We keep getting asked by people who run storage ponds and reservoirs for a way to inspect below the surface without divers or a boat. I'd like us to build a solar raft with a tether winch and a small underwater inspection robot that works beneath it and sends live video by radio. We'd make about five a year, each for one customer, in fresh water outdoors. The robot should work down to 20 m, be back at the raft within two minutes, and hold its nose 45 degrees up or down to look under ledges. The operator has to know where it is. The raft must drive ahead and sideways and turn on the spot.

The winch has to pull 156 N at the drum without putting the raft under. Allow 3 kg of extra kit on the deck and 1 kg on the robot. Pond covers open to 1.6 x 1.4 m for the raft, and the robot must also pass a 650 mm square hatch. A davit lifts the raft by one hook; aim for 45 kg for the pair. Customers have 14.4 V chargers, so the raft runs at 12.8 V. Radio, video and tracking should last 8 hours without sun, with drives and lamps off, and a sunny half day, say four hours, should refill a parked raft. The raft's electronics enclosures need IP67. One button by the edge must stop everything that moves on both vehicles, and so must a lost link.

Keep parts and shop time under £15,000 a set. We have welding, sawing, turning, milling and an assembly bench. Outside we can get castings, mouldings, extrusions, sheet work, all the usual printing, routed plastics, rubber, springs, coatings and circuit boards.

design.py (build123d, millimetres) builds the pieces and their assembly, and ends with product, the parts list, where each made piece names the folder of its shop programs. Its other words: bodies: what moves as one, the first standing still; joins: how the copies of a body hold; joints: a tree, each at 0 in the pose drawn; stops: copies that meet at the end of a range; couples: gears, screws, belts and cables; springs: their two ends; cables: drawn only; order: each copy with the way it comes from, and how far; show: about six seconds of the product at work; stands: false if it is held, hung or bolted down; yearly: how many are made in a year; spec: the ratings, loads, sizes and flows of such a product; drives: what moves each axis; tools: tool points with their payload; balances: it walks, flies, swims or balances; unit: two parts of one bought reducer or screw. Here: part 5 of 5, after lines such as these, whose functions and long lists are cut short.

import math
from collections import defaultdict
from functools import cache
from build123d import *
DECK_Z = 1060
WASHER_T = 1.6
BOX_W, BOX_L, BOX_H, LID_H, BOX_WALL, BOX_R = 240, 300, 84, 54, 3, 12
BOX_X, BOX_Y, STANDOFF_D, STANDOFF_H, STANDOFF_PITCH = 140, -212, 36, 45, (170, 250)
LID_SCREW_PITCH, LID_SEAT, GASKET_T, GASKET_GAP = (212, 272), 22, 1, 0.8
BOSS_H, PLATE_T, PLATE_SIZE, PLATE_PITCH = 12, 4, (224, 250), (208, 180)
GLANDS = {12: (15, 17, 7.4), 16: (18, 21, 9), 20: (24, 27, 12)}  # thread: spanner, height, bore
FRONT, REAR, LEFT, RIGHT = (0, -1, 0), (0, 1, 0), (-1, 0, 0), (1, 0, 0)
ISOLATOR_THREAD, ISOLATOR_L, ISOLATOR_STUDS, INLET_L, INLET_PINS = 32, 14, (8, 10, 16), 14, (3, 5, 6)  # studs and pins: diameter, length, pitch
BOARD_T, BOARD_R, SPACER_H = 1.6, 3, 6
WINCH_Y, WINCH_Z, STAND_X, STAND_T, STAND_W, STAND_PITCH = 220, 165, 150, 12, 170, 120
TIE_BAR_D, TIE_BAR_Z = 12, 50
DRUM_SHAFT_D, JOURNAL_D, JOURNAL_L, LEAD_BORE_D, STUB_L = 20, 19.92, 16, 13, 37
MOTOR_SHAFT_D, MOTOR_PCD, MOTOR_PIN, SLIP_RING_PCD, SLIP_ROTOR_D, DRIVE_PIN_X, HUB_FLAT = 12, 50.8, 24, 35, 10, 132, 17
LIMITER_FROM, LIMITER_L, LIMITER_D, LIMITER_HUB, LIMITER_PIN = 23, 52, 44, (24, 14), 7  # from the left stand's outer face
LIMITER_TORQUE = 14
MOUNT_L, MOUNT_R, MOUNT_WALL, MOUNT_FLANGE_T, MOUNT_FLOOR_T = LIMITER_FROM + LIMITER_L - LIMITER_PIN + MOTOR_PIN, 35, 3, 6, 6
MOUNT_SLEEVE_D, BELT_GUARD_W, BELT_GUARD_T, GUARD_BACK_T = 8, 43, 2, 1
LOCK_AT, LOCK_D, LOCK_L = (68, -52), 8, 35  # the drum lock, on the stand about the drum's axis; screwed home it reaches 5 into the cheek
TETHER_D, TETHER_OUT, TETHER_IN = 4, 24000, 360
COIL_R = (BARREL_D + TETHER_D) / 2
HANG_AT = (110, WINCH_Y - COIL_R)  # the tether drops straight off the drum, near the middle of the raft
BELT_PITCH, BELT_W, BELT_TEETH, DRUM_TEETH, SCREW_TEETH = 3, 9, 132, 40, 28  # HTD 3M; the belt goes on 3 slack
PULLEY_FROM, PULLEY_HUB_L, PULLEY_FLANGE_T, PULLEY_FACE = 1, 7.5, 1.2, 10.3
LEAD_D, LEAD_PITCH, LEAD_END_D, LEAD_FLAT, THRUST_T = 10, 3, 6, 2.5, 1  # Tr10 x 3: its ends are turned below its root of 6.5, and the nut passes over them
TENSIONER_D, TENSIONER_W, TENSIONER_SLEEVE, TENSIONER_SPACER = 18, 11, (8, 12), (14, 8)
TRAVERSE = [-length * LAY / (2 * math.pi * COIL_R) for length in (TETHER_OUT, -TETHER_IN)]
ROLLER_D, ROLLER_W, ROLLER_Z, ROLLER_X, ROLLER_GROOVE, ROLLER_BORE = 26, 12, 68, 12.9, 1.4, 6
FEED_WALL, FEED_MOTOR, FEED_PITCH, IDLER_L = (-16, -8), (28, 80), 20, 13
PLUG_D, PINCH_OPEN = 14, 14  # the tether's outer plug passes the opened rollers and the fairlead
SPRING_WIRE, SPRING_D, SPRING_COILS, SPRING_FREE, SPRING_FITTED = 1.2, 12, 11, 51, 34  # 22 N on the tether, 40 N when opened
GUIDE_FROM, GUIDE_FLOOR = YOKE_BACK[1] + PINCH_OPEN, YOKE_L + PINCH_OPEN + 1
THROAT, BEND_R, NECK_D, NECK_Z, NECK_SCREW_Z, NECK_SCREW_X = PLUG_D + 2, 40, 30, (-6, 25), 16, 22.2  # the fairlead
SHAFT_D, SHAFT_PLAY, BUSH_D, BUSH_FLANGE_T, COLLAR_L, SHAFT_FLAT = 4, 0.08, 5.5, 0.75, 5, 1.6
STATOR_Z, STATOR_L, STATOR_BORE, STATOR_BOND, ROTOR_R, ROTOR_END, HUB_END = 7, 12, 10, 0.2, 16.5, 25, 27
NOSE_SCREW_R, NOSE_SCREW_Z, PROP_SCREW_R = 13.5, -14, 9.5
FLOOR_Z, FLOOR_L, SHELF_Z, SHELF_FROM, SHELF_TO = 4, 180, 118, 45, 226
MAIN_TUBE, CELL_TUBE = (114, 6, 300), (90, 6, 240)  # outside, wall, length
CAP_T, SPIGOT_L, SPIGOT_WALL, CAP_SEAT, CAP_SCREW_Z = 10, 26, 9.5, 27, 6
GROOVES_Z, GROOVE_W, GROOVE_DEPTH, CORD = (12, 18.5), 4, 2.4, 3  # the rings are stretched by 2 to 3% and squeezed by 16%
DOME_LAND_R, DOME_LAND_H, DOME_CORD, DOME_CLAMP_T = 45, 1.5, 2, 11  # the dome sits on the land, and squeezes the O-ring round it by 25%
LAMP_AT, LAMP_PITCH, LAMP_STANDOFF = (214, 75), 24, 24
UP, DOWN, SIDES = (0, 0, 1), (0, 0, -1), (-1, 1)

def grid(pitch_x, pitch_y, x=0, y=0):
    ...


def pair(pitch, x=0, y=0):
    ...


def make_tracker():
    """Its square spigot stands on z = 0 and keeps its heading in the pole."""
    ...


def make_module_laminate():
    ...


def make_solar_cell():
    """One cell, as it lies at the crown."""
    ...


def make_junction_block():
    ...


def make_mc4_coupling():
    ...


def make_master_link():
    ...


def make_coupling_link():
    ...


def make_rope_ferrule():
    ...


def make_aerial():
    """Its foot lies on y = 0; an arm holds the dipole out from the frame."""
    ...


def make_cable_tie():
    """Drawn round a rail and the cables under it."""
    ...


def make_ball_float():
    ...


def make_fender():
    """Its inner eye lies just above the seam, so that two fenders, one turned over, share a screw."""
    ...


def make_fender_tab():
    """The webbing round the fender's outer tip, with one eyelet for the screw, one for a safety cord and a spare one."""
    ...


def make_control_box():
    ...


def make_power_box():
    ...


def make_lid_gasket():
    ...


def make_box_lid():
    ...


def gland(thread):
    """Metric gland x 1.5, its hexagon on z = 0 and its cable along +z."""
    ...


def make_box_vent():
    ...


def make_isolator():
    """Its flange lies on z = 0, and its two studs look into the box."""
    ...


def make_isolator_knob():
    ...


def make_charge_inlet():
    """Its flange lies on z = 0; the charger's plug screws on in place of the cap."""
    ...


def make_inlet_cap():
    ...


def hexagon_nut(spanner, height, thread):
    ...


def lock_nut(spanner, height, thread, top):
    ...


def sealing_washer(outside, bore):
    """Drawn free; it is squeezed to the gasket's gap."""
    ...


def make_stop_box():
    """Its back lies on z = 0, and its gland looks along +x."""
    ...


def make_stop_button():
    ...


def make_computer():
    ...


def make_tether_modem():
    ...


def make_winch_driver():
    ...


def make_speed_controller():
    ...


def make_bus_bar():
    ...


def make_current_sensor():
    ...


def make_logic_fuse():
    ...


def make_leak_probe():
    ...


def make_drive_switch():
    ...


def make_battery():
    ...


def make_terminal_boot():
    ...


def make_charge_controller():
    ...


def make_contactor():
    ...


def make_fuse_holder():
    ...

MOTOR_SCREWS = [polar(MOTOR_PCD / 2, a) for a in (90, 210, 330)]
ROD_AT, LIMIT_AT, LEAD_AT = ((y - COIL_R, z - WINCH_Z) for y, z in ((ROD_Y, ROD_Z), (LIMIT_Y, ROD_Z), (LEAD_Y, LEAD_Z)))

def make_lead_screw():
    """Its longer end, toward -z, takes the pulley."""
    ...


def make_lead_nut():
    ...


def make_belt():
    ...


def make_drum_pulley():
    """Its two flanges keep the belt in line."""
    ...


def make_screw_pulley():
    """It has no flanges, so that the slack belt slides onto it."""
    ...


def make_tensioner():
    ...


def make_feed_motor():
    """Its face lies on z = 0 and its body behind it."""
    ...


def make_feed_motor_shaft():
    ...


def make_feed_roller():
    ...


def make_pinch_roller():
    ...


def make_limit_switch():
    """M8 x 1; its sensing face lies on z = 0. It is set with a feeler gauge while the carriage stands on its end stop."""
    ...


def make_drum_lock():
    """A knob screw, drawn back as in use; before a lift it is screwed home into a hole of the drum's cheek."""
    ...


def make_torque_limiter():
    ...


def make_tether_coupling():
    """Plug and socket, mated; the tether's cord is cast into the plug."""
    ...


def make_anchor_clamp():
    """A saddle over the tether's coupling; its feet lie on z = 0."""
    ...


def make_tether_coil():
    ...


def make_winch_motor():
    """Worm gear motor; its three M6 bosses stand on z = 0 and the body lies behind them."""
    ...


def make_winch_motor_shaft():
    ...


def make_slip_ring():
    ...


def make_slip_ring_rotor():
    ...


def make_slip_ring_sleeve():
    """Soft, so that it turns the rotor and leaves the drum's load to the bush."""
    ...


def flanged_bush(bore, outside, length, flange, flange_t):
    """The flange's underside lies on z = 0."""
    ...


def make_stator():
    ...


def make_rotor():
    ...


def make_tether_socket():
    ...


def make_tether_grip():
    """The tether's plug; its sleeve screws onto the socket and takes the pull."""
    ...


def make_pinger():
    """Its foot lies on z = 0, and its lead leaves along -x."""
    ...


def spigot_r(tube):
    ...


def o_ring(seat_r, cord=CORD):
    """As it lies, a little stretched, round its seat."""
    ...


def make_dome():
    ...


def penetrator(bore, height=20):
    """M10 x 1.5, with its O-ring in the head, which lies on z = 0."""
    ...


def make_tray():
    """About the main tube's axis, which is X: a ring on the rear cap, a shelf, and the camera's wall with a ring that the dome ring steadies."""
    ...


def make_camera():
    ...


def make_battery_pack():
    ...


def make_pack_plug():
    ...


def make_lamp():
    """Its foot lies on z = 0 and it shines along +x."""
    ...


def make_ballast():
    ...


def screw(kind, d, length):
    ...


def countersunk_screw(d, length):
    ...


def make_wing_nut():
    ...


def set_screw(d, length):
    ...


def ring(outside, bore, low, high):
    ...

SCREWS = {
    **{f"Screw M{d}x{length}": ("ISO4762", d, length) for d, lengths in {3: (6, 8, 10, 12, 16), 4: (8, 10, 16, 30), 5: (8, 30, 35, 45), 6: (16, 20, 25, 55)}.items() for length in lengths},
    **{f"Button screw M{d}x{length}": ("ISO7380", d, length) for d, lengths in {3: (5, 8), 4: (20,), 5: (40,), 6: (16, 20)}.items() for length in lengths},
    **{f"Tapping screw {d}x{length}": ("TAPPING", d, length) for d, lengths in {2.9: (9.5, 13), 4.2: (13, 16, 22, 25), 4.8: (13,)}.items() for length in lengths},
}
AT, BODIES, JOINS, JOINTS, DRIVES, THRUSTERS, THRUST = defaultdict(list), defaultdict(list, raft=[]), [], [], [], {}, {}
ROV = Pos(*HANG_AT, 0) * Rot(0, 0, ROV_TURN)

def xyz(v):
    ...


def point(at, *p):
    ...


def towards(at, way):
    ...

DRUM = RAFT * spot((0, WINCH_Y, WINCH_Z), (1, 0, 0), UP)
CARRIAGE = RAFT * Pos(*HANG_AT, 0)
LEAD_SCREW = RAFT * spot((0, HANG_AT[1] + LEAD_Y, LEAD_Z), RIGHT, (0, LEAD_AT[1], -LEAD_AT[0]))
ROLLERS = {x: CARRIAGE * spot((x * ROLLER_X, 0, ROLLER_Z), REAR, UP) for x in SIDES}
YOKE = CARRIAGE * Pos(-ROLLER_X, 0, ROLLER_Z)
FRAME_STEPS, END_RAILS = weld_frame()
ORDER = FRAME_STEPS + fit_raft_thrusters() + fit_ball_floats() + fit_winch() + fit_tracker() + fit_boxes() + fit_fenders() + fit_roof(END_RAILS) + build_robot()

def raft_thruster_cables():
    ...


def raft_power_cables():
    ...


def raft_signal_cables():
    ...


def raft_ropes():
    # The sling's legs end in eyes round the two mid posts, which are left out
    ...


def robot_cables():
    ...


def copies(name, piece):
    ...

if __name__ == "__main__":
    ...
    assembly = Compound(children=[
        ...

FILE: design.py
        *copies("Tray", make_tray()),  # Tray
        *copies("Ballast", make_ballast()),  # Ballast
        *copies("Thruster bush", flanged_bush(SHAFT_D, BUSH_D, 6, 9.5, BUSH_FLANGE_T)),  # Thruster bush
        *copies("Stator", make_stator()),  # Stator
        *copies("Rotor", make_rotor()),  # Rotor
        *copies("Set screw M3x3", set_screw(3, 3)),  # Set screw M3x3
        *copies("Insert M3", ring(4, 3, -6, 0)),  # Insert M3
        *copies("Insert M4", ring(5, 4, -8, 0)),  # Insert M4
        *copies("Countersunk screw M4x12", countersunk_screw(4, 12)),  # Countersunk screw M4x12
        *copies("Ball float", make_ball_float()),  # Ball float
        *copies("Axle washer", ring(25, 6.4, 0, 1.5)),  # Axle washer
        *copies("Tether coil", make_tether_coil()),  # Tether coil
        *copies("Drum bush", flanged_bush(DRUM_SHAFT_D, 23, 11.5, 30, 1.5)),  # Drum bush
        *copies("Winch motor", make_winch_motor()),  # Winch motor
        *copies("Winch motor shaft", make_winch_motor_shaft()),  # Winch motor shaft
        *copies("Torque limiter", make_torque_limiter()),  # Torque limiter
        *copies("Limiter pin", ring(5, 3, 0, LIMITER_HUB[0])),  # Limiter pin
        *copies("Lead screw", make_lead_screw()),  # Lead screw
        *copies("Lead nut", make_lead_nut()),  # Lead nut
        *copies("Lead screw bush", flanged_bush(LEAD_END_D, LEAD_END_D + 2, 10, 12, 1)),  # Lead screw bush
        *copies("Thrust washer", ring(12, LEAD_END_D, 0, THRUST_T)),  # Thrust washer
        *copies("Drum pulley", make_drum_pulley()),  # Drum pulley
        *copies("Screw pulley", make_screw_pulley()),  # Screw pulley
        *copies("Belt", make_belt()),  # Belt
        *copies("Tensioner", make_tensioner()),  # Tensioner
        *copies("Tensioner sleeve", ring(TENSIONER_SLEEVE[0], 5.2, 0, TENSIONER_SLEEVE[1])),  # Tensioner sleeve
        *copies("Tensioner spacer", ring(TENSIONER_SPACER[0], 5.3, 0, TENSIONER_SPACER[1])),  # Tensioner spacer
        *copies("Wide washer M5", ring(15, 5.3, 0, 1.2)),  # Wide washer M5
        *copies("Set screw M4x6", set_screw(4, 6)),  # Set screw M4x6
        *copies("Limit switch", make_limit_switch()),  # Limit switch
        *copies("Switch nut", hexagon_nut(13, 4, 8)),  # Switch nut
        *copies("Drum lock", make_drum_lock()),  # Drum lock
        *copies("Feed motor", make_feed_motor()),  # Feed motor
        *copies("Feed motor shaft", make_feed_motor_shaft()),  # Feed motor shaft
        *copies("Feed roller", make_feed_roller()),  # Feed roller
        *copies("Pinch roller", make_pinch_roller()),  # Pinch roller
        *copies("Roller sleeve", ring(ROLLER_BORE - 0.1, 4.3, -IDLER_L / 2, IDLER_L / 2)),  # Roller sleeve
        *copies("Tether coupling", make_tether_coupling()),  # Tether coupling
        *copies("Anchor clamp", make_anchor_clamp()),  # Anchor clamp
        *copies("Wide washer", ring(18, 6.4, 0, WASHER_T)),  # Wide washer
        *copies("Washer M6", ring(12, 6.4, 0, WASHER_T)),  # Washer M6
        *copies("Mount sleeve", ring(MOUNT_SLEEVE_D, 6.2, 0, MOUNT_FLOOR_T)),  # Mount sleeve
        *copies("Lock nut M5", lock_nut(8, 4.7, 5, 6.2)),  # Lock nut M5
        *copies("Wing nut M5", make_wing_nut()),  # Wing nut M5
        *copies("Slip ring", make_slip_ring()),  # Slip ring
        *copies("Slip ring rotor", make_slip_ring_rotor()),  # Slip ring rotor
        *copies("Slip ring sleeve", make_slip_ring_sleeve()),  # Slip ring sleeve
        *copies("Tracker", make_tracker()),  # Tracker
        *copies("Control box", make_control_box()),  # Control box
        *copies("Board spacer", ring(6, 3.2, 0, SPACER_H)),  # Board spacer
        *copies("Computer", make_computer()),  # Computer
        *copies("Tether modem", make_tether_modem()),  # Tether modem
        *copies("Winch driver", make_winch_driver()),  # Winch driver
        *copies("Speed controller", make_speed_controller()),  # Speed controller
        *copies("Bus bar", make_bus_bar()),  # Bus bar
        *copies("Current sensor", make_current_sensor()),  # Current sensor
        *copies("Logic fuse", make_logic_fuse()),  # Logic fuse
        *copies("Charge fuse", make_logic_fuse()),  # Charge fuse
        *copies("Leak probe", make_leak_probe()),  # Leak probe
        *copies("Drive switch", make_drive_switch()),  # Drive switch
        *copies("Gland seal M12", sealing_washer(15, 12)),  # Gland seal M12
        *copies("Nylon gland M12", gland(12)),  # Nylon gland M12
        *copies("Gland nut M12", hexagon_nut(17, 4, 12)),  # Gland nut M12
        *copies("Gland seal M16", sealing_washer(19, 16)),  # Gland seal M16
        *copies("Brass gland M16", gland(16)),  # Brass gland M16
        *copies("Gland nut M16", hexagon_nut(19, 4, 16)),  # Gland nut M16
        *copies("Gland seal M20", sealing_washer(24, 20)),  # Gland seal M20
        *copies("Nylon gland M20", gland(20)),  # Nylon gland M20
        *copies("Gland nut M20", hexagon_nut(26, 4, 20)),  # Gland nut M20
        *copies("Gland seal M32", sealing_washer(40, ISOLATOR_THREAD)),  # Gland seal M32
        *copies("Gland nut M32", hexagon_nut(41, 5, ISOLATOR_THREAD)),  # Gland nut M32
        *copies("Isolator", make_isolator()),  # Isolator
        *copies("Isolator knob", make_isolator_knob()),  # Isolator knob
        *copies("Charge inlet", make_charge_inlet()),  # Charge inlet
        *copies("Inlet cap", make_inlet_cap()),  # Inlet cap
        *copies("Box vent", make_box_vent()),  # Box vent
        *copies("Stop box", make_stop_box()),  # Stop box
        *copies("Stop button", make_stop_button()),  # Stop button
        *copies("Power box", make_power_box()),  # Power box
        *copies("Battery", make_battery()),  # Battery
        *copies("Terminal boot", make_terminal_boot()),  # Terminal boot
        *copies("Charge controller", make_charge_controller()),  # Charge controller
        *copies("Contactor", make_contactor()),  # Contactor
        *copies("Fuse holder", make_fuse_holder()),  # Fuse holder
        *copies("Brass gland M12", gland(12)),  # Brass gland M12
        *copies("Lid gasket", make_lid_gasket()),  # Lid gasket
        *copies("Box lid", make_box_lid()),  # Box lid
        *copies("Fender", make_fender()),  # Fender
        *copies("Fender tab", make_fender_tab()),  # Fender tab
        *copies("Aerial", make_aerial()),  # Aerial
        *copies("Cable tie", make_cable_tie()),  # Cable tie
        *copies("Module laminate", make_module_laminate()),  # Module laminate
        *copies("Solar cell", make_solar_cell()),  # Solar cell
        *copies("Junction block", make_junction_block()),  # Junction block
        *copies("MC4 coupling", make_mc4_coupling()),  # MC4 coupling
        *copies("Master link", make_master_link()),  # Master link
        *copies("Coupling link", make_coupling_link()),  # Coupling link
        *copies("Rope ferrule", make_rope_ferrule()),  # Rope ferrule
        *copies("Camera", make_camera()),  # Camera
        *copies("Main O ring", o_ring(spigot_r(MAIN_TUBE) - GROOVE_DEPTH)),  # Main O ring
        *copies("Penetrator", penetrator(6.8)),  # Penetrator
        *copies("Vent plug", penetrator(0, 14)),  # Vent plug
        *copies("Depth sensor", penetrator(0, 16)),  # Depth sensor
        *copies("Main switch", penetrator(0, 24)),  # Main switch
        *copies("Relief valve", penetrator(0, 18)),  # Relief valve
        *copies("Dome", make_dome()),  # Dome
        *copies("Dome O ring", o_ring(DOME_LAND_R, DOME_CORD)),  # Dome O ring
        *copies("Battery pack", make_battery_pack()),  # Battery pack
        *copies("Pack plug", make_pack_plug()),  # Pack plug
        *copies("Battery O ring", o_ring(spigot_r(CELL_TUBE) - GROOVE_DEPTH)),  # Battery O ring
        *copies("Lamp", make_lamp()),  # Lamp
        *copies("Pinger", make_pinger()),  # Pinger
        *copies("Tether socket", make_tether_socket()),  # Tether socket
        *copies("Tether grip", make_tether_grip()),  # Tether grip
        *copies("Screw M3x6", screw(*SCREWS["Screw M3x6"])),  # Screw M3x6
        *copies("Screw M3x8", screw(*SCREWS["Screw M3x8"])),  # Screw M3x8
        *copies("Screw M3x10", screw(*SCREWS["Screw M3x10"])),  # Screw M3x10
        *copies("Screw M3x12", screw(*SCREWS["Screw M3x12"])),  # Screw M3x12
        *copies("Screw M3x16", screw(*SCREWS["Screw M3x16"])),  # Screw M3x16
        *copies("Screw M4x8", screw(*SCREWS["Screw M4x8"])),  # Screw M4x8
        *copies("Screw M4x10", screw(*SCREWS["Screw M4x10"])),  # Screw M4x10
        *copies("Screw M4x16", screw(*SCREWS["Screw M4x16"])),  # Screw M4x16
        *copies("Screw M4x30", screw(*SCREWS["Screw M4x30"])),  # Screw M4x30
        *copies("Screw M5x8", screw(*SCREWS["Screw M5x8"])),  # Screw M5x8
        *copies("Screw M5x30", screw(*SCREWS["Screw M5x30"])),  # Screw M5x30
        *copies("Screw M5x35", screw(*SCREWS["Screw M5x35"])),  # Screw M5x35
        *copies("Screw M5x45", screw(*SCREWS["Screw M5x45"])),  # Screw M5x45
        *copies("Screw M6x16", screw(*SCREWS["Screw M6x16"])),  # Screw M6x16
        *copies("Screw M6x20", screw(*SCREWS["Screw M6x20"])),  # Screw M6x20
        *copies("Screw M6x25", screw(*SCREWS["Screw M6x25"])),  # Screw M6x25
        *copies("Screw M6x55", screw(*SCREWS["Screw M6x55"])),  # Screw M6x55
        *copies("Button screw M3x5", screw(*SCREWS["Button screw M3x5"])),  # Button screw M3x5
        *copies("Button screw M3x8", screw(*SCREWS["Button screw M3x8"])),  # Button screw M3x8
        *copies("Button screw M4x20", screw(*SCREWS["Button screw M4x20"])),  # Button screw M4x20
        *copies("Button screw M5x40", screw(*SCREWS["Button screw M5x40"])),  # Button screw M5x40
        *copies("Button screw M6x16", screw(*SCREWS["Button screw M6x16"])),  # Button screw M6x16
        *copies("Button screw M6x20", screw(*SCREWS["Button screw M6x20"])),  # Button screw M6x20
        *copies("Tapping screw 2.9x9.5", screw(*SCREWS["Tapping screw 2.9x9.5"])),  # Tapping screw 2.9x9.5
        *copies("Tapping screw 2.9x13", screw(*SCREWS["Tapping screw 2.9x13"])),  # Tapping screw 2.9x13
        *copies("Tapping screw 4.2x13", screw(*SCREWS["Tapping screw 4.2x13"])),  # Tapping screw 4.2x13
        *copies("Tapping screw 4.2x16", screw(*SCREWS["Tapping screw 4.2x16"])),  # Tapping screw 4.2x16
        *copies("Tapping screw 4.2x22", screw(*SCREWS["Tapping screw 4.2x22"])),  # Tapping screw 4.2x22
        *copies("Tapping screw 4.2x25", screw(*SCREWS["Tapping screw 4.2x25"])),  # Tapping screw 4.2x25
        *copies("Tapping screw 4.8x13", screw(*SCREWS["Tapping screw 4.8x13"])),  # Tapping screw 4.8x13
    ])


def made(material, finish, *names):
    return {name: {"folder": name.lower().replace(" ", "_"), "material": material, "finish": finish} for name in names}


def bought(name, material, finish, grams, *threads):
    return {"bought": name, "material": material, "finish": finish, "grams": grams, **({"threads": list(threads)} if threads else {})}


def male(d, pitch, length):
    return {"male": True, "d": d, "pitch": pitch, "from": [0, 0, 0], "to": [0, 0, -length]}


def female(d, pitch, points, z0, z1):
    return [{"male": False, "d": d, "pitch": pitch, "from": [x, y, z0], "to": [x, y, z1]} for x, y in points]


MODULE = "flexible solar module 170 W 29 V, 48 cells, 1153 x 810"
SLING_NAME = "four-leg wire rope lifting sling, 200 kg"
MOTOR = "flooded brushless outrunner motor kit 2612, 470 KV, 12 V 200 W, 25 A for 10 s, potted, N40SH magnets in an epoxy-coated steel can, stainless shaft 4"
GEAR_MOTOR = "self-locking worm gear motor 12 V 100 W, 25 rpm, 14.4 N m, 36 N m stalled, shaft 12 with a 5 mm cross hole, IP66, with Hall encoder"
FEED_GEAR_MOTOR = "planetary gear motor 28 mm, 12 V 8 W, 220 rpm, 0.2 N m, 0.4 N m stalled, D shaft 6, IP66"
LEAD_SET = "lead screw Tr10 x 3, stainless, ends turned to 6, one with a flat, and its flanged plastic nut"
ISOLATOR = "battery isolator switch 48 V 100 A, on and off, two M6 studs, thread M32 x 1.5, IP67"
INLET = "two-pole charging socket 15 A, keyed, thread M20 x 1.5, with a sealing cap, IP67"
SLIP_RING = "capsule slip ring 22 mm, 6 ways, 2 A, IP65"
FENDER = "inflatable tow float 456 x 180, 7 litres, with a welded eye and a webbing tab"
STOP_STATION = "emergency stop station 68 x 68, 40 mm head, twist release, 2 NC, with gland, IP67"
BOX_THREADS = female(6, 1, grid(*STANDOFF_PITCH), 0, BOSS_H - 2) + female(4, 0.7, grid(*PLATE_PITCH), BOSS_H, BOSS_H - 9) + female(4, 0.7, grid(*LID_SCREW_PITCH), BOX_H, BOX_H - 12)
TURNED, HAUL = dict.fromkeys(THRUST, 0), 260


def push(*orders):
    """Turns each propeller on by as much as it helps its vehicle the way asked."""
    for vehicle, way in orders:
        for joint in JOINTS:
            if joint["on"] == vehicle:
                TURNED[joint["name"]] += round(1440 * THRUST[joint["name"]].dot(Vector(way)))
    return dict(TURNED)


product = {
    "name": "Solar raft with a tethered underwater inspection robot",
    "yearly": 5,
    "pieces": {
        **made("aluminium 5052-H32", "aluminium", "Deck", "Corner foot", "Mid foot", "Stop plate", "Guard back", "Control plate", "Power plate", "Battery bridge"),
        **made("aluminium 6063-T6", "aluminium", "Side rail", "Cross tube", "Corner post", "Mid post", "Side brace", "End brace", "Arch", "Crown plate", "Corner leg", "Mid leg", "Pole bracket", "Tracker pole"),
        **made("HDPE", "black plastic", "Float hanger", "Axle sleeve", "Battery chock", "Side panel", "Thruster shelf", "Floor panel", "Thruster guard"),
        **made("aluminium 6061-T6", "aluminium", "Float axle", "Outrigger", "Pole plug"),
        **made("aluminium 6061-T6", "#55524c anodised aluminium", "Tie bar"),
        **made("acetal (POM)", "white plastic", "Standoff"),
        **made("foam", "black foam", "Battery cushion", "Pack pad"),
        **made("FR4", "green plastic", "Carrier board"),
        "Winch stand": {**made("acetal (POM)", "#d5d6cf plastic", "Winch stand")["Winch stand"], "threads": female(8, 1, [LIMIT_AT], 0, STAND_T) + female(LOCK_D, 1.25, [LOCK_AT], 0, STAND_T)},
        **made("PA12", "black plastic", "Fairlead", "Carriage", "Pinch yoke", "Pack cage", "Motor mount", "Drum cheek", "Nozzle", "Motor base", "Nose cone", "Right propeller", "Left propeller", "Main cradle", "Main saddle", "Battery cradle", "Battery saddle", "Tray"),
        **made("stainless steel 304", "stainless steel", "Pinch spring"),
        **made("PVC", "dark grey plastic", "Drum barrel"),
        **made("stainless steel 316", "stainless steel", "Drum shaft", "Shaft collar", "Ballast"),
        **made("aluminium 5052-H32", "#dcefe8 paint", "Top plate"),
        **made("acetal (POM)", "#dcefe8 plastic", "Tether tower"),
        **made("PA12", "#1fa0d8 plastic", "Fairing"),
        **made("foam", "#e8dca0 foam", "Bow foam", "Stern foam"),
        **made("acrylic", "clear", "Main tube", "Battery tube"),
        **made("aluminium 6061-T6", "#202020 anodised aluminium", "Rear cap", "Dome ring", "Dome clamp", "Battery cap"),
        "Module laminate": bought(MODULE, "PET", "white plastic", 2400),
        "Solar cell": bought(MODULE, "silicon", "#25273d plastic", 9),
        "Junction block": bought(MODULE, "PC", "dark grey plastic", 60),
        "MC4 coupling": bought("MC4 solar connector pair, 30 A, IP67", "PC", "black plastic", 22),
        "Master link": bought(SLING_NAME, "alloy steel 42CrMo4", "#d2c81e paint", 230),
        "Coupling link": bought(SLING_NAME, "alloy steel 42CrMo4", "#e0452a paint", 45),
        "Rope ferrule": bought(SLING_NAME, "aluminium 5052-H32", "aluminium", 2),
        "Aerial": bought("dipole aerial 2.4 GHz on a stand-off arm, IP67", "ASA", "black plastic", 30),
        "Tracker": bought("acoustic direction finder for the robot's 40 kHz pinger, 5 V 2 W, serial, 30 m", "PU", "black plastic", 110),
        "Pinger": bought("acoustic pinger 40 kHz, one ping a second, 10 to 18 V 0.5 W, potted, 100 m deep", "PU", "black plastic", 50),
        "Cable tie": bought("nylon zip strap 4.8 wide, 220 N, drawn round a 20 mm rail or strip and its cables", "PA6", "black plastic", 1),
        "Ball float": bought("centre-hole ball float 270 mm, 10 litres", "HDPE", "white plastic", 950),
        "Fender": bought(FENDER, "PVC", "#ff8a1e plastic", 370),
        "Fender tab": bought(FENDER, "polyester webbing", "black fabric", 10),
        "Control box": bought("enclosure base 300 x 240 x 84, IP67, with brass inserts, drilled for 16 glands and a vent", "PC", "#e6e4e0 plastic", 690, *BOX_THREADS),
        "Power box": bought("enclosure base 300 x 240 x 84, IP67, with brass inserts, drilled for 4 glands, a vent, a switch and a socket", "PC", "#e6e4e0 plastic", 700, *BOX_THREADS),
        "Box lid": bought("enclosure lid 300 x 240 x 54, IP67", "PC", "#e6e4e0 plastic", 490),
        "Lid gasket": bought("enclosure lid gasket 300 x 240", "silicone", "grey rubber", 5),
        "Nylon gland M12": bought("nylon dome-nut gland, thread M12 x 1.5, for cable of 3.5 to 7 mm, IP68", "PA6", "#c9d2d6 plastic", 4, male(12, 1.5, 8)),
        "Nylon gland M20": bought("nylon dome-nut gland, thread M20 x 1.5, for cable of 7 to 13 mm, IP68", "PA6", "white plastic", 10, male(20, 1.5, 8)),
        "Brass gland M12": bought("brass dome-nut gland, thread M12 x 1.5, for cable of 3 to 6.5 mm, IP68", "brass", "nickel-plated", 16, male(12, 1.5, 8)),
        "Brass gland M16": bought("brass dome-nut gland, thread M16 x 1.5, for cable of 5 to 9 mm, IP68", "brass", "nickel-plated", 26, male(16, 1.5, 8)),
        **{f"Gland nut M{d}": bought(f"gland locknut M{d} x 1.5", "PA6", "light grey plastic", 1, *female(d, 1.5, [(0, 0)], 0, 4)) for d in (*GLANDS, ISOLATOR_THREAD)},
        **{f"Gland seal M{d}": bought(f"flat rubber sealing washer for an M{d} gland, 1 thick", "rubber NBR", "black rubber", 0.2) for d in (*GLANDS, ISOLATOR_THREAD)},
        "Isolator": bought(ISOLATOR, "PA6-GF30", "black plastic", 95, male(ISOLATOR_THREAD, 1.5, ISOLATOR_L)),
        "Isolator knob": bought(ISOLATOR, "PA6-GF30", "red plastic", 12),
        "Charge inlet": bought(INLET, "PA6", "black plastic", 14, male(20, 1.5, INLET_L)),
        "Inlet cap": bought(INLET, "PA6", "black plastic", 4),
        "Box vent": bought("membrane breather plug, thread M12 x 1.5, IP68", "PA6", "light grey plastic", 2, male(12, 1.5, 8)),
        "Stop box": bought(STOP_STATION, "PC", "#e6e4e0 plastic", 110),
        "Stop button": bought(STOP_STATION, "PA6", "red plastic", 20),
        "Computer": bought("single-board computer 85 x 56 with radio and inertial unit, 9 to 18 V 6 W", "FR4", "green plastic", 60),
        "Tether modem": bought("two-wire Ethernet tether modem, 5 to 28 V 2.5 W", "FR4", "blue plastic", 30),
        "Winch driver": bought("two-channel H-bridge motor driver 12 V 20 A, each channel with a current limit, opto-isolated inputs", "FR4", "red plastic", 40),
        "Speed controller": bought("sensorless brushless speed controller, reversible, 7 to 26 V 30 A, opto-isolated pulse input for 3.3 V", "FR4", "blue plastic", 16),
        "Bus bar": bought("two-pole fuse block 100 A: two feed studs and 10 ways, each with its blade fuse of 20 A, or 3 A for the lamps", "PA6", "black plastic", 120),
        "Current sensor": bought("Hall current sensor 100 A, 3.3 V", "PA6", "black plastic", 15),
        "Logic fuse": bought("blade fuse holder with 3 A fuse", "PA6", "black plastic", 6),
        "Charge fuse": bought("blade fuse holder with 15 A fuse", "PA6", "black plastic", 6),
        "Leak probe": bought("sponge-tipped leak probe", "FR4", "blue plastic", 1),
        "Drive switch": bought("solid-state high-side switch 30 V 120 A, with an opto-isolated two-wire enable input of 4 to 32 V and a current signal of 0 to 3.3 V", "aluminium 6061-T6", "black plastic", 30),
        "Terminal boot": bought("battery terminal boot for a 12 mm post", "silicone", "black rubber", 2),
        "Battery": bought("LiFePO4 battery 12.8 V 20 Ah, 60 A, with protection board and thermistor", "ABS", "dark grey plastic", 2600),
        "Charge controller": bought("MPPT solar charge controller 75 V 20 A", "ABS", "#1f5fa8 plastic", 500),
        "Contactor": bought("two-pole DC contactor 100 A, four M6 studs, coil 12 V 3 W on two tabs", "PA6", "black plastic", 170),
        "Fuse holder": bought("bolt-down fuse holder with 50 A fuse", "PA6", "black plastic", 40),
        "Board spacer": bought("nylon spacer 6 x 3.2 x 6", "PA6", "white plastic", 0.2),
        "Tether coil": bought("tether cable 4 mm, aramid cord with one twisted pair in a polyurethane jacket, 27 m, with a plug cast on each end", "aramid cord", "#c8d22a rubber", 320),
        "Tether coupling": bought("two-pole cable coupling 10 mm, screw-locked, IP68", "stainless steel 316", "stainless steel", 18),
        "Anchor clamp": bought("saddle clamp for 10 mm, two holes, stainless", "stainless steel 304", "stainless steel", 5),
        "Winch motor": bought(GEAR_MOTOR, "aluminium A380", "black paint", 1350, *female(6, 1, MOTOR_SCREWS, 0, -11)),
        "Winch motor shaft": bought(GEAR_MOTOR, "stainless steel 304", "stainless steel", 48),
        "Torque limiter": bought(f"friction torque limiter coupling 44 mm, bores 12 with cross holes, 5 to 20 N m, set to {LIMITER_TORQUE}", "aluminium 6061-T6", "aluminium", 190),
        "Limiter pin": bought("coiled spring pin 5 x 24, heavy, stainless", "stainless steel 420", "stainless steel", 2.5),
        "Lead screw": bought(LEAD_SET, "stainless steel 316", "stainless steel", 150),
        "Lead nut": bought(LEAD_SET, "acetal (POM)", "light grey plastic", 7),
        "Lead screw bush": bought("flanged plain bush 6 x 8 x 10, flange 12, plastic, for wet use", "acetal (POM) with solid lubricant", "dark grey plastic", 0.4),
        "Thrust washer": bought("shim ring 6 x 12 x 1, stainless, DIN 988", "stainless steel 304", "stainless steel", 0.7),
        **{name: bought(f"timing pulley HTD 3M, {teeth} teeth, for a 9 mm belt, bore {bore}, {flanges}", "aluminium 6061-T6", "aluminium", grams, {"male": False, "d": 4, "pitch": 0.7, "from": [0, bore / 2 + 6, PULLEY_HUB_L / 2], "to": [0, bore / 2, PULLEY_HUB_L / 2]})
           for name, teeth, bore, flanges, grams in (("Drum pulley", DRUM_TEETH, MOTOR_SHAFT_D, "two flanges", 42), ("Screw pulley", SCREW_TEETH, LEAD_END_D, "no flanges", 20))},
        "Tensioner": bought("plain idler roller 18 x 11, bore 8.1", "acetal (POM)", "white plastic", 3),
        "Tensioner sleeve": bought("spacer sleeve 8 x 5.2 x 12, stainless", "stainless steel 304", "stainless steel", 2.8),
        "Tensioner spacer": bought("spacer 14 x 5.3 x 8, aluminium", "aluminium 6061-T6", "aluminium", 2.9),
        "Wide washer M5": bought("mudguard washer 5.3 x 15 x 1.2, stainless A2", "stainless steel 304", "stainless steel", 1.5),
        "Belt": bought(f"timing belt HTD {BELT_TEETH * BELT_PITCH}-3M-9", "rubber CR", "black rubber", 9),
        "Limit switch": bought("inductive proximity switch M8 x 1, range 4 mm, NPN open collector, normally closed, 10 to 30 V, IP67", "stainless steel 304", "stainless steel", 12, {"male": True, "d": 8, "pitch": 1, "from": [0, 0, 0], "to": [0, 0, 40]}),
        "Switch nut": bought("thin nut M8 x 1", "stainless steel 304", "stainless steel", 3, *female(8, 1, [(0, 0)], 0, 4)),
        "Drum lock": bought("star knob screw M8 x 35, stainless, knob 32 mm", "PA6", "black plastic", 25, male(LOCK_D, 1.25, LOCK_L)),
        "Feed motor": bought(FEED_GEAR_MOTOR, "aluminium 6061-T6", "black paint", 170, *female(3, 0.5, pair(FEED_PITCH), 0, -7)),
        "Feed motor shaft": bought(FEED_GEAR_MOTOR, "stainless steel 304", "stainless steel", 7),
        "Feed roller": bought("grooved drive roller 26 x 12, polyurethane tyre on an acetal hub, D bore 6", "TPU", "black rubber", 7),
        "Pinch roller": bought("grooved idler roller 26 x 12, polyurethane tyre on an acetal hub, bore 6", "TPU", "black rubber", 7),
        "Roller sleeve": bought("spacer sleeve 5.9 x 4.3 x 13, stainless", "stainless steel 304", "stainless steel", 1.3),
        "Mount sleeve": bought("compression limiter 8 x 6.2 x 6, stainless", "stainless steel 304", "stainless steel", 1),
        "Slip ring sleeve": bought("silicone tube 13.2 x 9.8, 5 long", "silicone", "grey rubber", 0.4),
        "Slip ring": bought(SLIP_RING, "PC", "black plastic", 25),
        "Slip ring rotor": bought(SLIP_RING, "PC", "black plastic", 4),
        "Drum bush": bought("flanged plain bush 20 x 23 x 11.5, flange 30, plastic, for wet use", "acetal (POM) with solid lubricant", "dark grey plastic", 2.4),
        "Tether socket": bought("two-pole underwater bulkhead socket with its lead, thread M12 x 1.5, 15 long", "stainless steel 316", "stainless steel", 18, male(12, 1.5, 15), {"male": True, "d": 10, "pitch": 0.75, "from": [0, 0, 10], "to": [0, 0, 3]}),
        "Tether grip": bought("two-pole underwater plug with locking sleeve M10 x 0.75, the tether's cord cast in, holds 500 N", "stainless steel 316", "stainless steel", 14, *female(10, 0.75, [(0, 0)], 3, 11)),
        "Axle washer": bought("mudguard washer 6.4 x 25 x 1.5, stainless A2", "stainless steel 304", "stainless steel", 5.5),
        "Wide washer": bought("mudguard washer 6.4 x 18 x 1.6, stainless A2", "stainless steel 304", "stainless steel", 2.8),
        "Stator": bought(MOTOR, "copper", "dark green plastic", 36),
        "Rotor": bought(MOTOR, "mild steel S235", "black paint", 57, *female(3, 0.5, pair(2 * PROP_SCREW_R), ROTOR_END, ROTOR_END - 4)),
        "Thruster bush": bought("flanged plain bush 4 x 5.5 x 6, flange 9.5, plastic, for use under water", "acetal (POM) with solid lubricant", "dark grey plastic", 0.15),
        "Dome": bought("acrylic dome port 92 mm with flange", "acrylic", "clear", 85),
        "Main O ring": {"bought": "ORING 98x3"},
        "Battery O ring": {"bought": "ORING 74x3"},
        "Dome O ring": {"bought": "ORING 89x2"},
        "Penetrator": bought("cable penetrator M10 x 1.5 with O-ring, cable 4 to 6.5 mm", "aluminium 6061-T6", "#b0201c anodised aluminium", 8, male(10, 1.5, CAP_T + 2)),
        "Vent plug": bought("vent plug M10 x 1.5 with O-ring", "aluminium 6061-T6", "#202020 anodised aluminium", 9, male(10, 1.5, CAP_T + 2)),
        "Depth sensor": bought("depth sensor 30 bar, I2C, M10 x 1.5 with O-ring", "aluminium 6061-T6", "#b0201c anodised aluminium", 12, male(10, 1.5, CAP_T + 2)),
        "Main switch": bought("underwater rotary switch 26 V 5 A, M10 x 1.5 with O-ring", "aluminium 6061-T6", "#b0201c anodised aluminium", 13, male(10, 1.5, CAP_T + 2)),
        "Relief valve": bought("pressure relief valve 0.7 bar, M10 x 1.5 with O-ring", "aluminium 6061-T6", "#202020 anodised aluminium", 11, male(10, 1.5, CAP_T + 2)),
        "Camera": bought("low-light USB camera module, 5 V 1 W", "FR4", "black plastic", 17),
        "Battery pack": bought("lithium-ion battery pack 74 x 146, 14.8 V 15.6 Ah, 90 A, with protection board, thermistor, fuse and balance lead", "PVC", "blue plastic", 1150),
        "Pack plug": bought("two-pole battery plug and socket, mated, 60 A, 120 A for 30 s", "PA6", "yellow plastic", 15),
        "Lamp": bought("subsea LED lamp 10 to 48 V 15 W, chainable, dark until its pulse input lights it", "aluminium 6061-T6", "#202020 anodised aluminium", 110, *female(3, 0.5, [(0, y) for y, _ in pair(LAMP_PITCH)], 0, 7)),
        "Insert M3": {"bought": "INSERT M3x6"},
        "Insert M4": {"bought": "INSERT M4x8"},
        **{name: {"bought": code, "material": "stainless steel 316", "finish": "stainless steel"} for name, code in {
            "Set screw M3x3": "ISO4026 M3x3", "Set screw M4x6": "ISO4026 M4x6", "Lock nut M5": "ISO7040 M5", "Wing nut M5": "DIN315 M5", "Washer M6": "ISO7089 M6", "Countersunk screw M4x12": "ISO10642 M4x12",
            **{name: f"{kind} {'M' * (kind != 'TAPPING')}{d}x{length}" for name, (kind, d, length) in SCREWS.items()}}.items()},
    },
    "bodies": dict(BODIES),
    "joins": JOINS,
    "joints": [
        {"name": "winch", "type": "hinge", "on": "raft", "moves": "drum", "at": xyz(DRUM.position), "axis": [1, 0, 0], "range": [round(math.degrees(length / COIL_R)) for length in (-TETHER_IN, TETHER_OUT)]},
        {"name": "lead screw", "type": "hinge", "on": "raft", "moves": "lead screw", "at": xyz(LEAD_SCREW.position), "axis": [1, 0, 0]},
        {"name": "traverse", "type": "slide", "on": "raft", "moves": "carriage", "at": xyz(point(CARRIAGE, 0, COIL_R, TIE_BAR_Z)), "axis": [1, 0, 0], "range": [round(travel, 2) for travel in TRAVERSE]},
        {"name": "tensioner", "type": "hinge", "on": "raft", "moves": "tensioner", "at": xyz(AT["Tensioner"][0].position), "axis": [1, 0, 0]},
        {"name": "release", "type": "slide", "on": "carriage", "moves": "yoke", "at": xyz(point(YOKE, -GUIDE_FROM, 0, 0)), "axis": list(LEFT), "range": [0, PINCH_OPEN]},
        *[{"name": name, "type": "hinge", "on": body, "moves": name, "at": xyz(ROLLERS[x].position), "axis": list(FRONT)} for name, body, x in (("feed", "carriage", 1), ("pinch", "yoke", -1))],
        {"name": "tether", "type": "cord", "on": "carriage", "moves": "robot", "at": [*HANG_AT, DECK_Z + NECK_Z[0]], "axis": [0, 0, -1], "range": [-TETHER_IN, TETHER_OUT]},
        *JOINTS,
    ],
    "stops": [{"joint": "release", "at": 0, "between": ["Pinch roller-1", "Feed roller-1"]}, {"joint": "release", "at": PINCH_OPEN, "between": ["Pinch yoke-1", "Carriage-1"]}],
    "springs": [{"copy": "Pinch spring-1", "from": ["carriage", xyz(point(YOKE, -GUIDE_FLOOR, 0, 0))], "to": ["yoke", xyz(point(YOKE, SPRING_FITTED - GUIDE_FLOOR, 0, 0))]}],
    "couples": [
        {"follows": "tether", "drive": "winch", "ratio": math.radians(COIL_R), "drum": "Tether coil-1"},
        {"follows": "lead screw", "drive": "winch", "ratio": DRUM_TEETH / SCREW_TEETH, "between": ["Screw pulley-1", "Drum pulley-1"], "belt": "Belt-1"},
        {"follows": "tensioner", "drive": "winch", "between": ["Tensioner-1", "Drum pulley-1"], "belt": "Belt-1", "crossed": True},
        {"follows": "traverse", "drive": "lead screw", "ratio": -LEAD_PITCH / 360, "between": ["Lead nut-1", "Lead screw-1"], "unit": True},
        {"follows": "pinch", "drive": "feed", "between": ["Pinch roller-1", "Feed roller-1"], "friction": True},
    ],
    "drives": [
        {"joint": "winch", "by": ["Winch motor-1", "Winch motor shaft-1"], "rated": LIMITER_TORQUE, "peak": LIMITER_TORQUE, "speed": 150, "brake": True},  # the motor's own 14.4 N m lie just above the limiter
        {"joint": "feed", "by": ["Feed motor-1", "Feed motor shaft-1"], "rated": 0.2, "peak": 0.4, "speed": 1320},
        *DRIVES,
    ],
    "tools": [{"on": "Deck-1", "at": [0, 0, DECK_Z], "payload_kg": 3}, {"on": "Floor panel-1", "at": [*HANG_AT, FLOOR_Z], "payload_kg": 1}],
    "balances": True,
    "stands": False,

    # Raft. Module 29 V 6 A -> MC4 pair -> charge controller -> 50 A fuse -> battery 12.8 V 20 Ah, all in 6 mm2 but the module's 4 mm2.
    # Charging inlet 14.4 V 10 A, for a mains charger: plus -> 15 A fuse -> the 50 A fuse; minus -> the contactor's minus input, in 2.5 mm2. Sun and mains both charge with the isolator off.
    # Drive rail 12.8 V 50 A: fuse -> isolator -> the contactor's plus input, and the battery's minus -> its minus input; its two output studs -> 2 x 6 mm2 cable -> current sensor
    # -> the fuse block's feed studs. Each way has a 20 A fuse and 2.5 mm2 cores:
    # six go to the 30 A speed controllers (three-core 6 mm cable to each stator), one to the winch driver (8 mm cable to the winch motor and its Hall encoder, 4 mm to the feed motor).
    # A thruster's rated 0.3 N m is 15 A in its windings and 11 A from the rail; its peak is a burst of 25 A. The carrier board reads the sensor and holds the sum to 44 A.
    # The contactor opens the minus too, so the speed controllers and the winch driver have isolated inputs: no drive current can return through the signal leads and the carrier board.
    # Logic rail 12.8 V 2 A: the contactor's inputs -> 3 A fuse -> two cores of the thin cable -> carrier board (5 V 1 A) -> computer, modem, tracker and limit switches. With the isolator off, both rails are dead.
    # Stop circuit: carrier board's coil plug -> stop button's first contact -> third core -> contactor's coil -> fourth core -> the board's transistor, held on only while the radio link is up.
    # The second contact takes 12.8 V from the board's stop plug back to its stop input and its modem plug, so the button also cuts the tether modem's power.
    # The robot's drive switch is held on only by a timer on its carrier board, outside the processor, which each run message down the tether, ten a second, restarts for half a second;
    # so the button, a lost link or a cut tether stops all sixteen drives, and the robot floats up. Releasing the button starts nothing until the operator resets.
    # Data: computer -> modem -> slip ring -> drum lead -> coupling -> tether -> plug on the tower -> the robot's modem -> its computer -> camera and carrier board. The aerial has a coaxial lead.
    # Robot. Pack 14.8 V with its fuse -> pack plug -> two 6 mm2 cores -> drive switch -> the fuse block's feed studs -> eight ways of 20 A to the speed controllers, and one of 3 A
    # to the two chained 1 A lamps, which the carrier board dims. The board's coil plug feeds the switch's enable input; it reads the switch's current signal and holds the sum to 60 A.
    # Its logic rail: the drive switch's input -> 3 A fuse -> main switch on the rear cap -> carrier board -> computer, modem, depth sensor, leak probe and pinger. With the main switch off, all is dead.
    # The pinger takes 14.8 V from the board's limits plug. The raft's tracker gives its bearing and dip, and the depth sensor the rest of the robot's place.
    "cables": raft_thruster_cables() + raft_power_cables() + raft_signal_cables() + raft_ropes() + robot_cables(),
    "order": ORDER,
    "show": [
        {"move": {**push(("raft", (1, 0, 0)), ("robot", UP)), "winch": -HAUL, "feed": -round(HAUL * COIL_R / ROLLER_X)}, "seconds": 2, "steady": True},
        {"move": push(("raft", REAR), ("robot", towards(ROV, (1, 0, 0)))), "seconds": 2, "steady": True},
        {"move": {**push(("raft", LEFT), ("robot", DOWN)), "winch": 0, "feed": 0}, "seconds": 2, "steady": True},
    ],
    "spec": {
        "grams": 45000,
        "volts": 12.8,
        "ip": 67,
        "loads": [  # the winch's rated pull: on the drum, on the tower, and on the fairlead when the robot is far to one side
            {"on": "Drum barrel-1", "newtons": 156, "way": [0, 0, -1]}, {"on": "Tether tower-1", "newtons": 156, "way": [0, 0, 1]}, {"on": "Fairlead-1", "newtons": 156, "way": [0, -1, 0]}],
    },
}
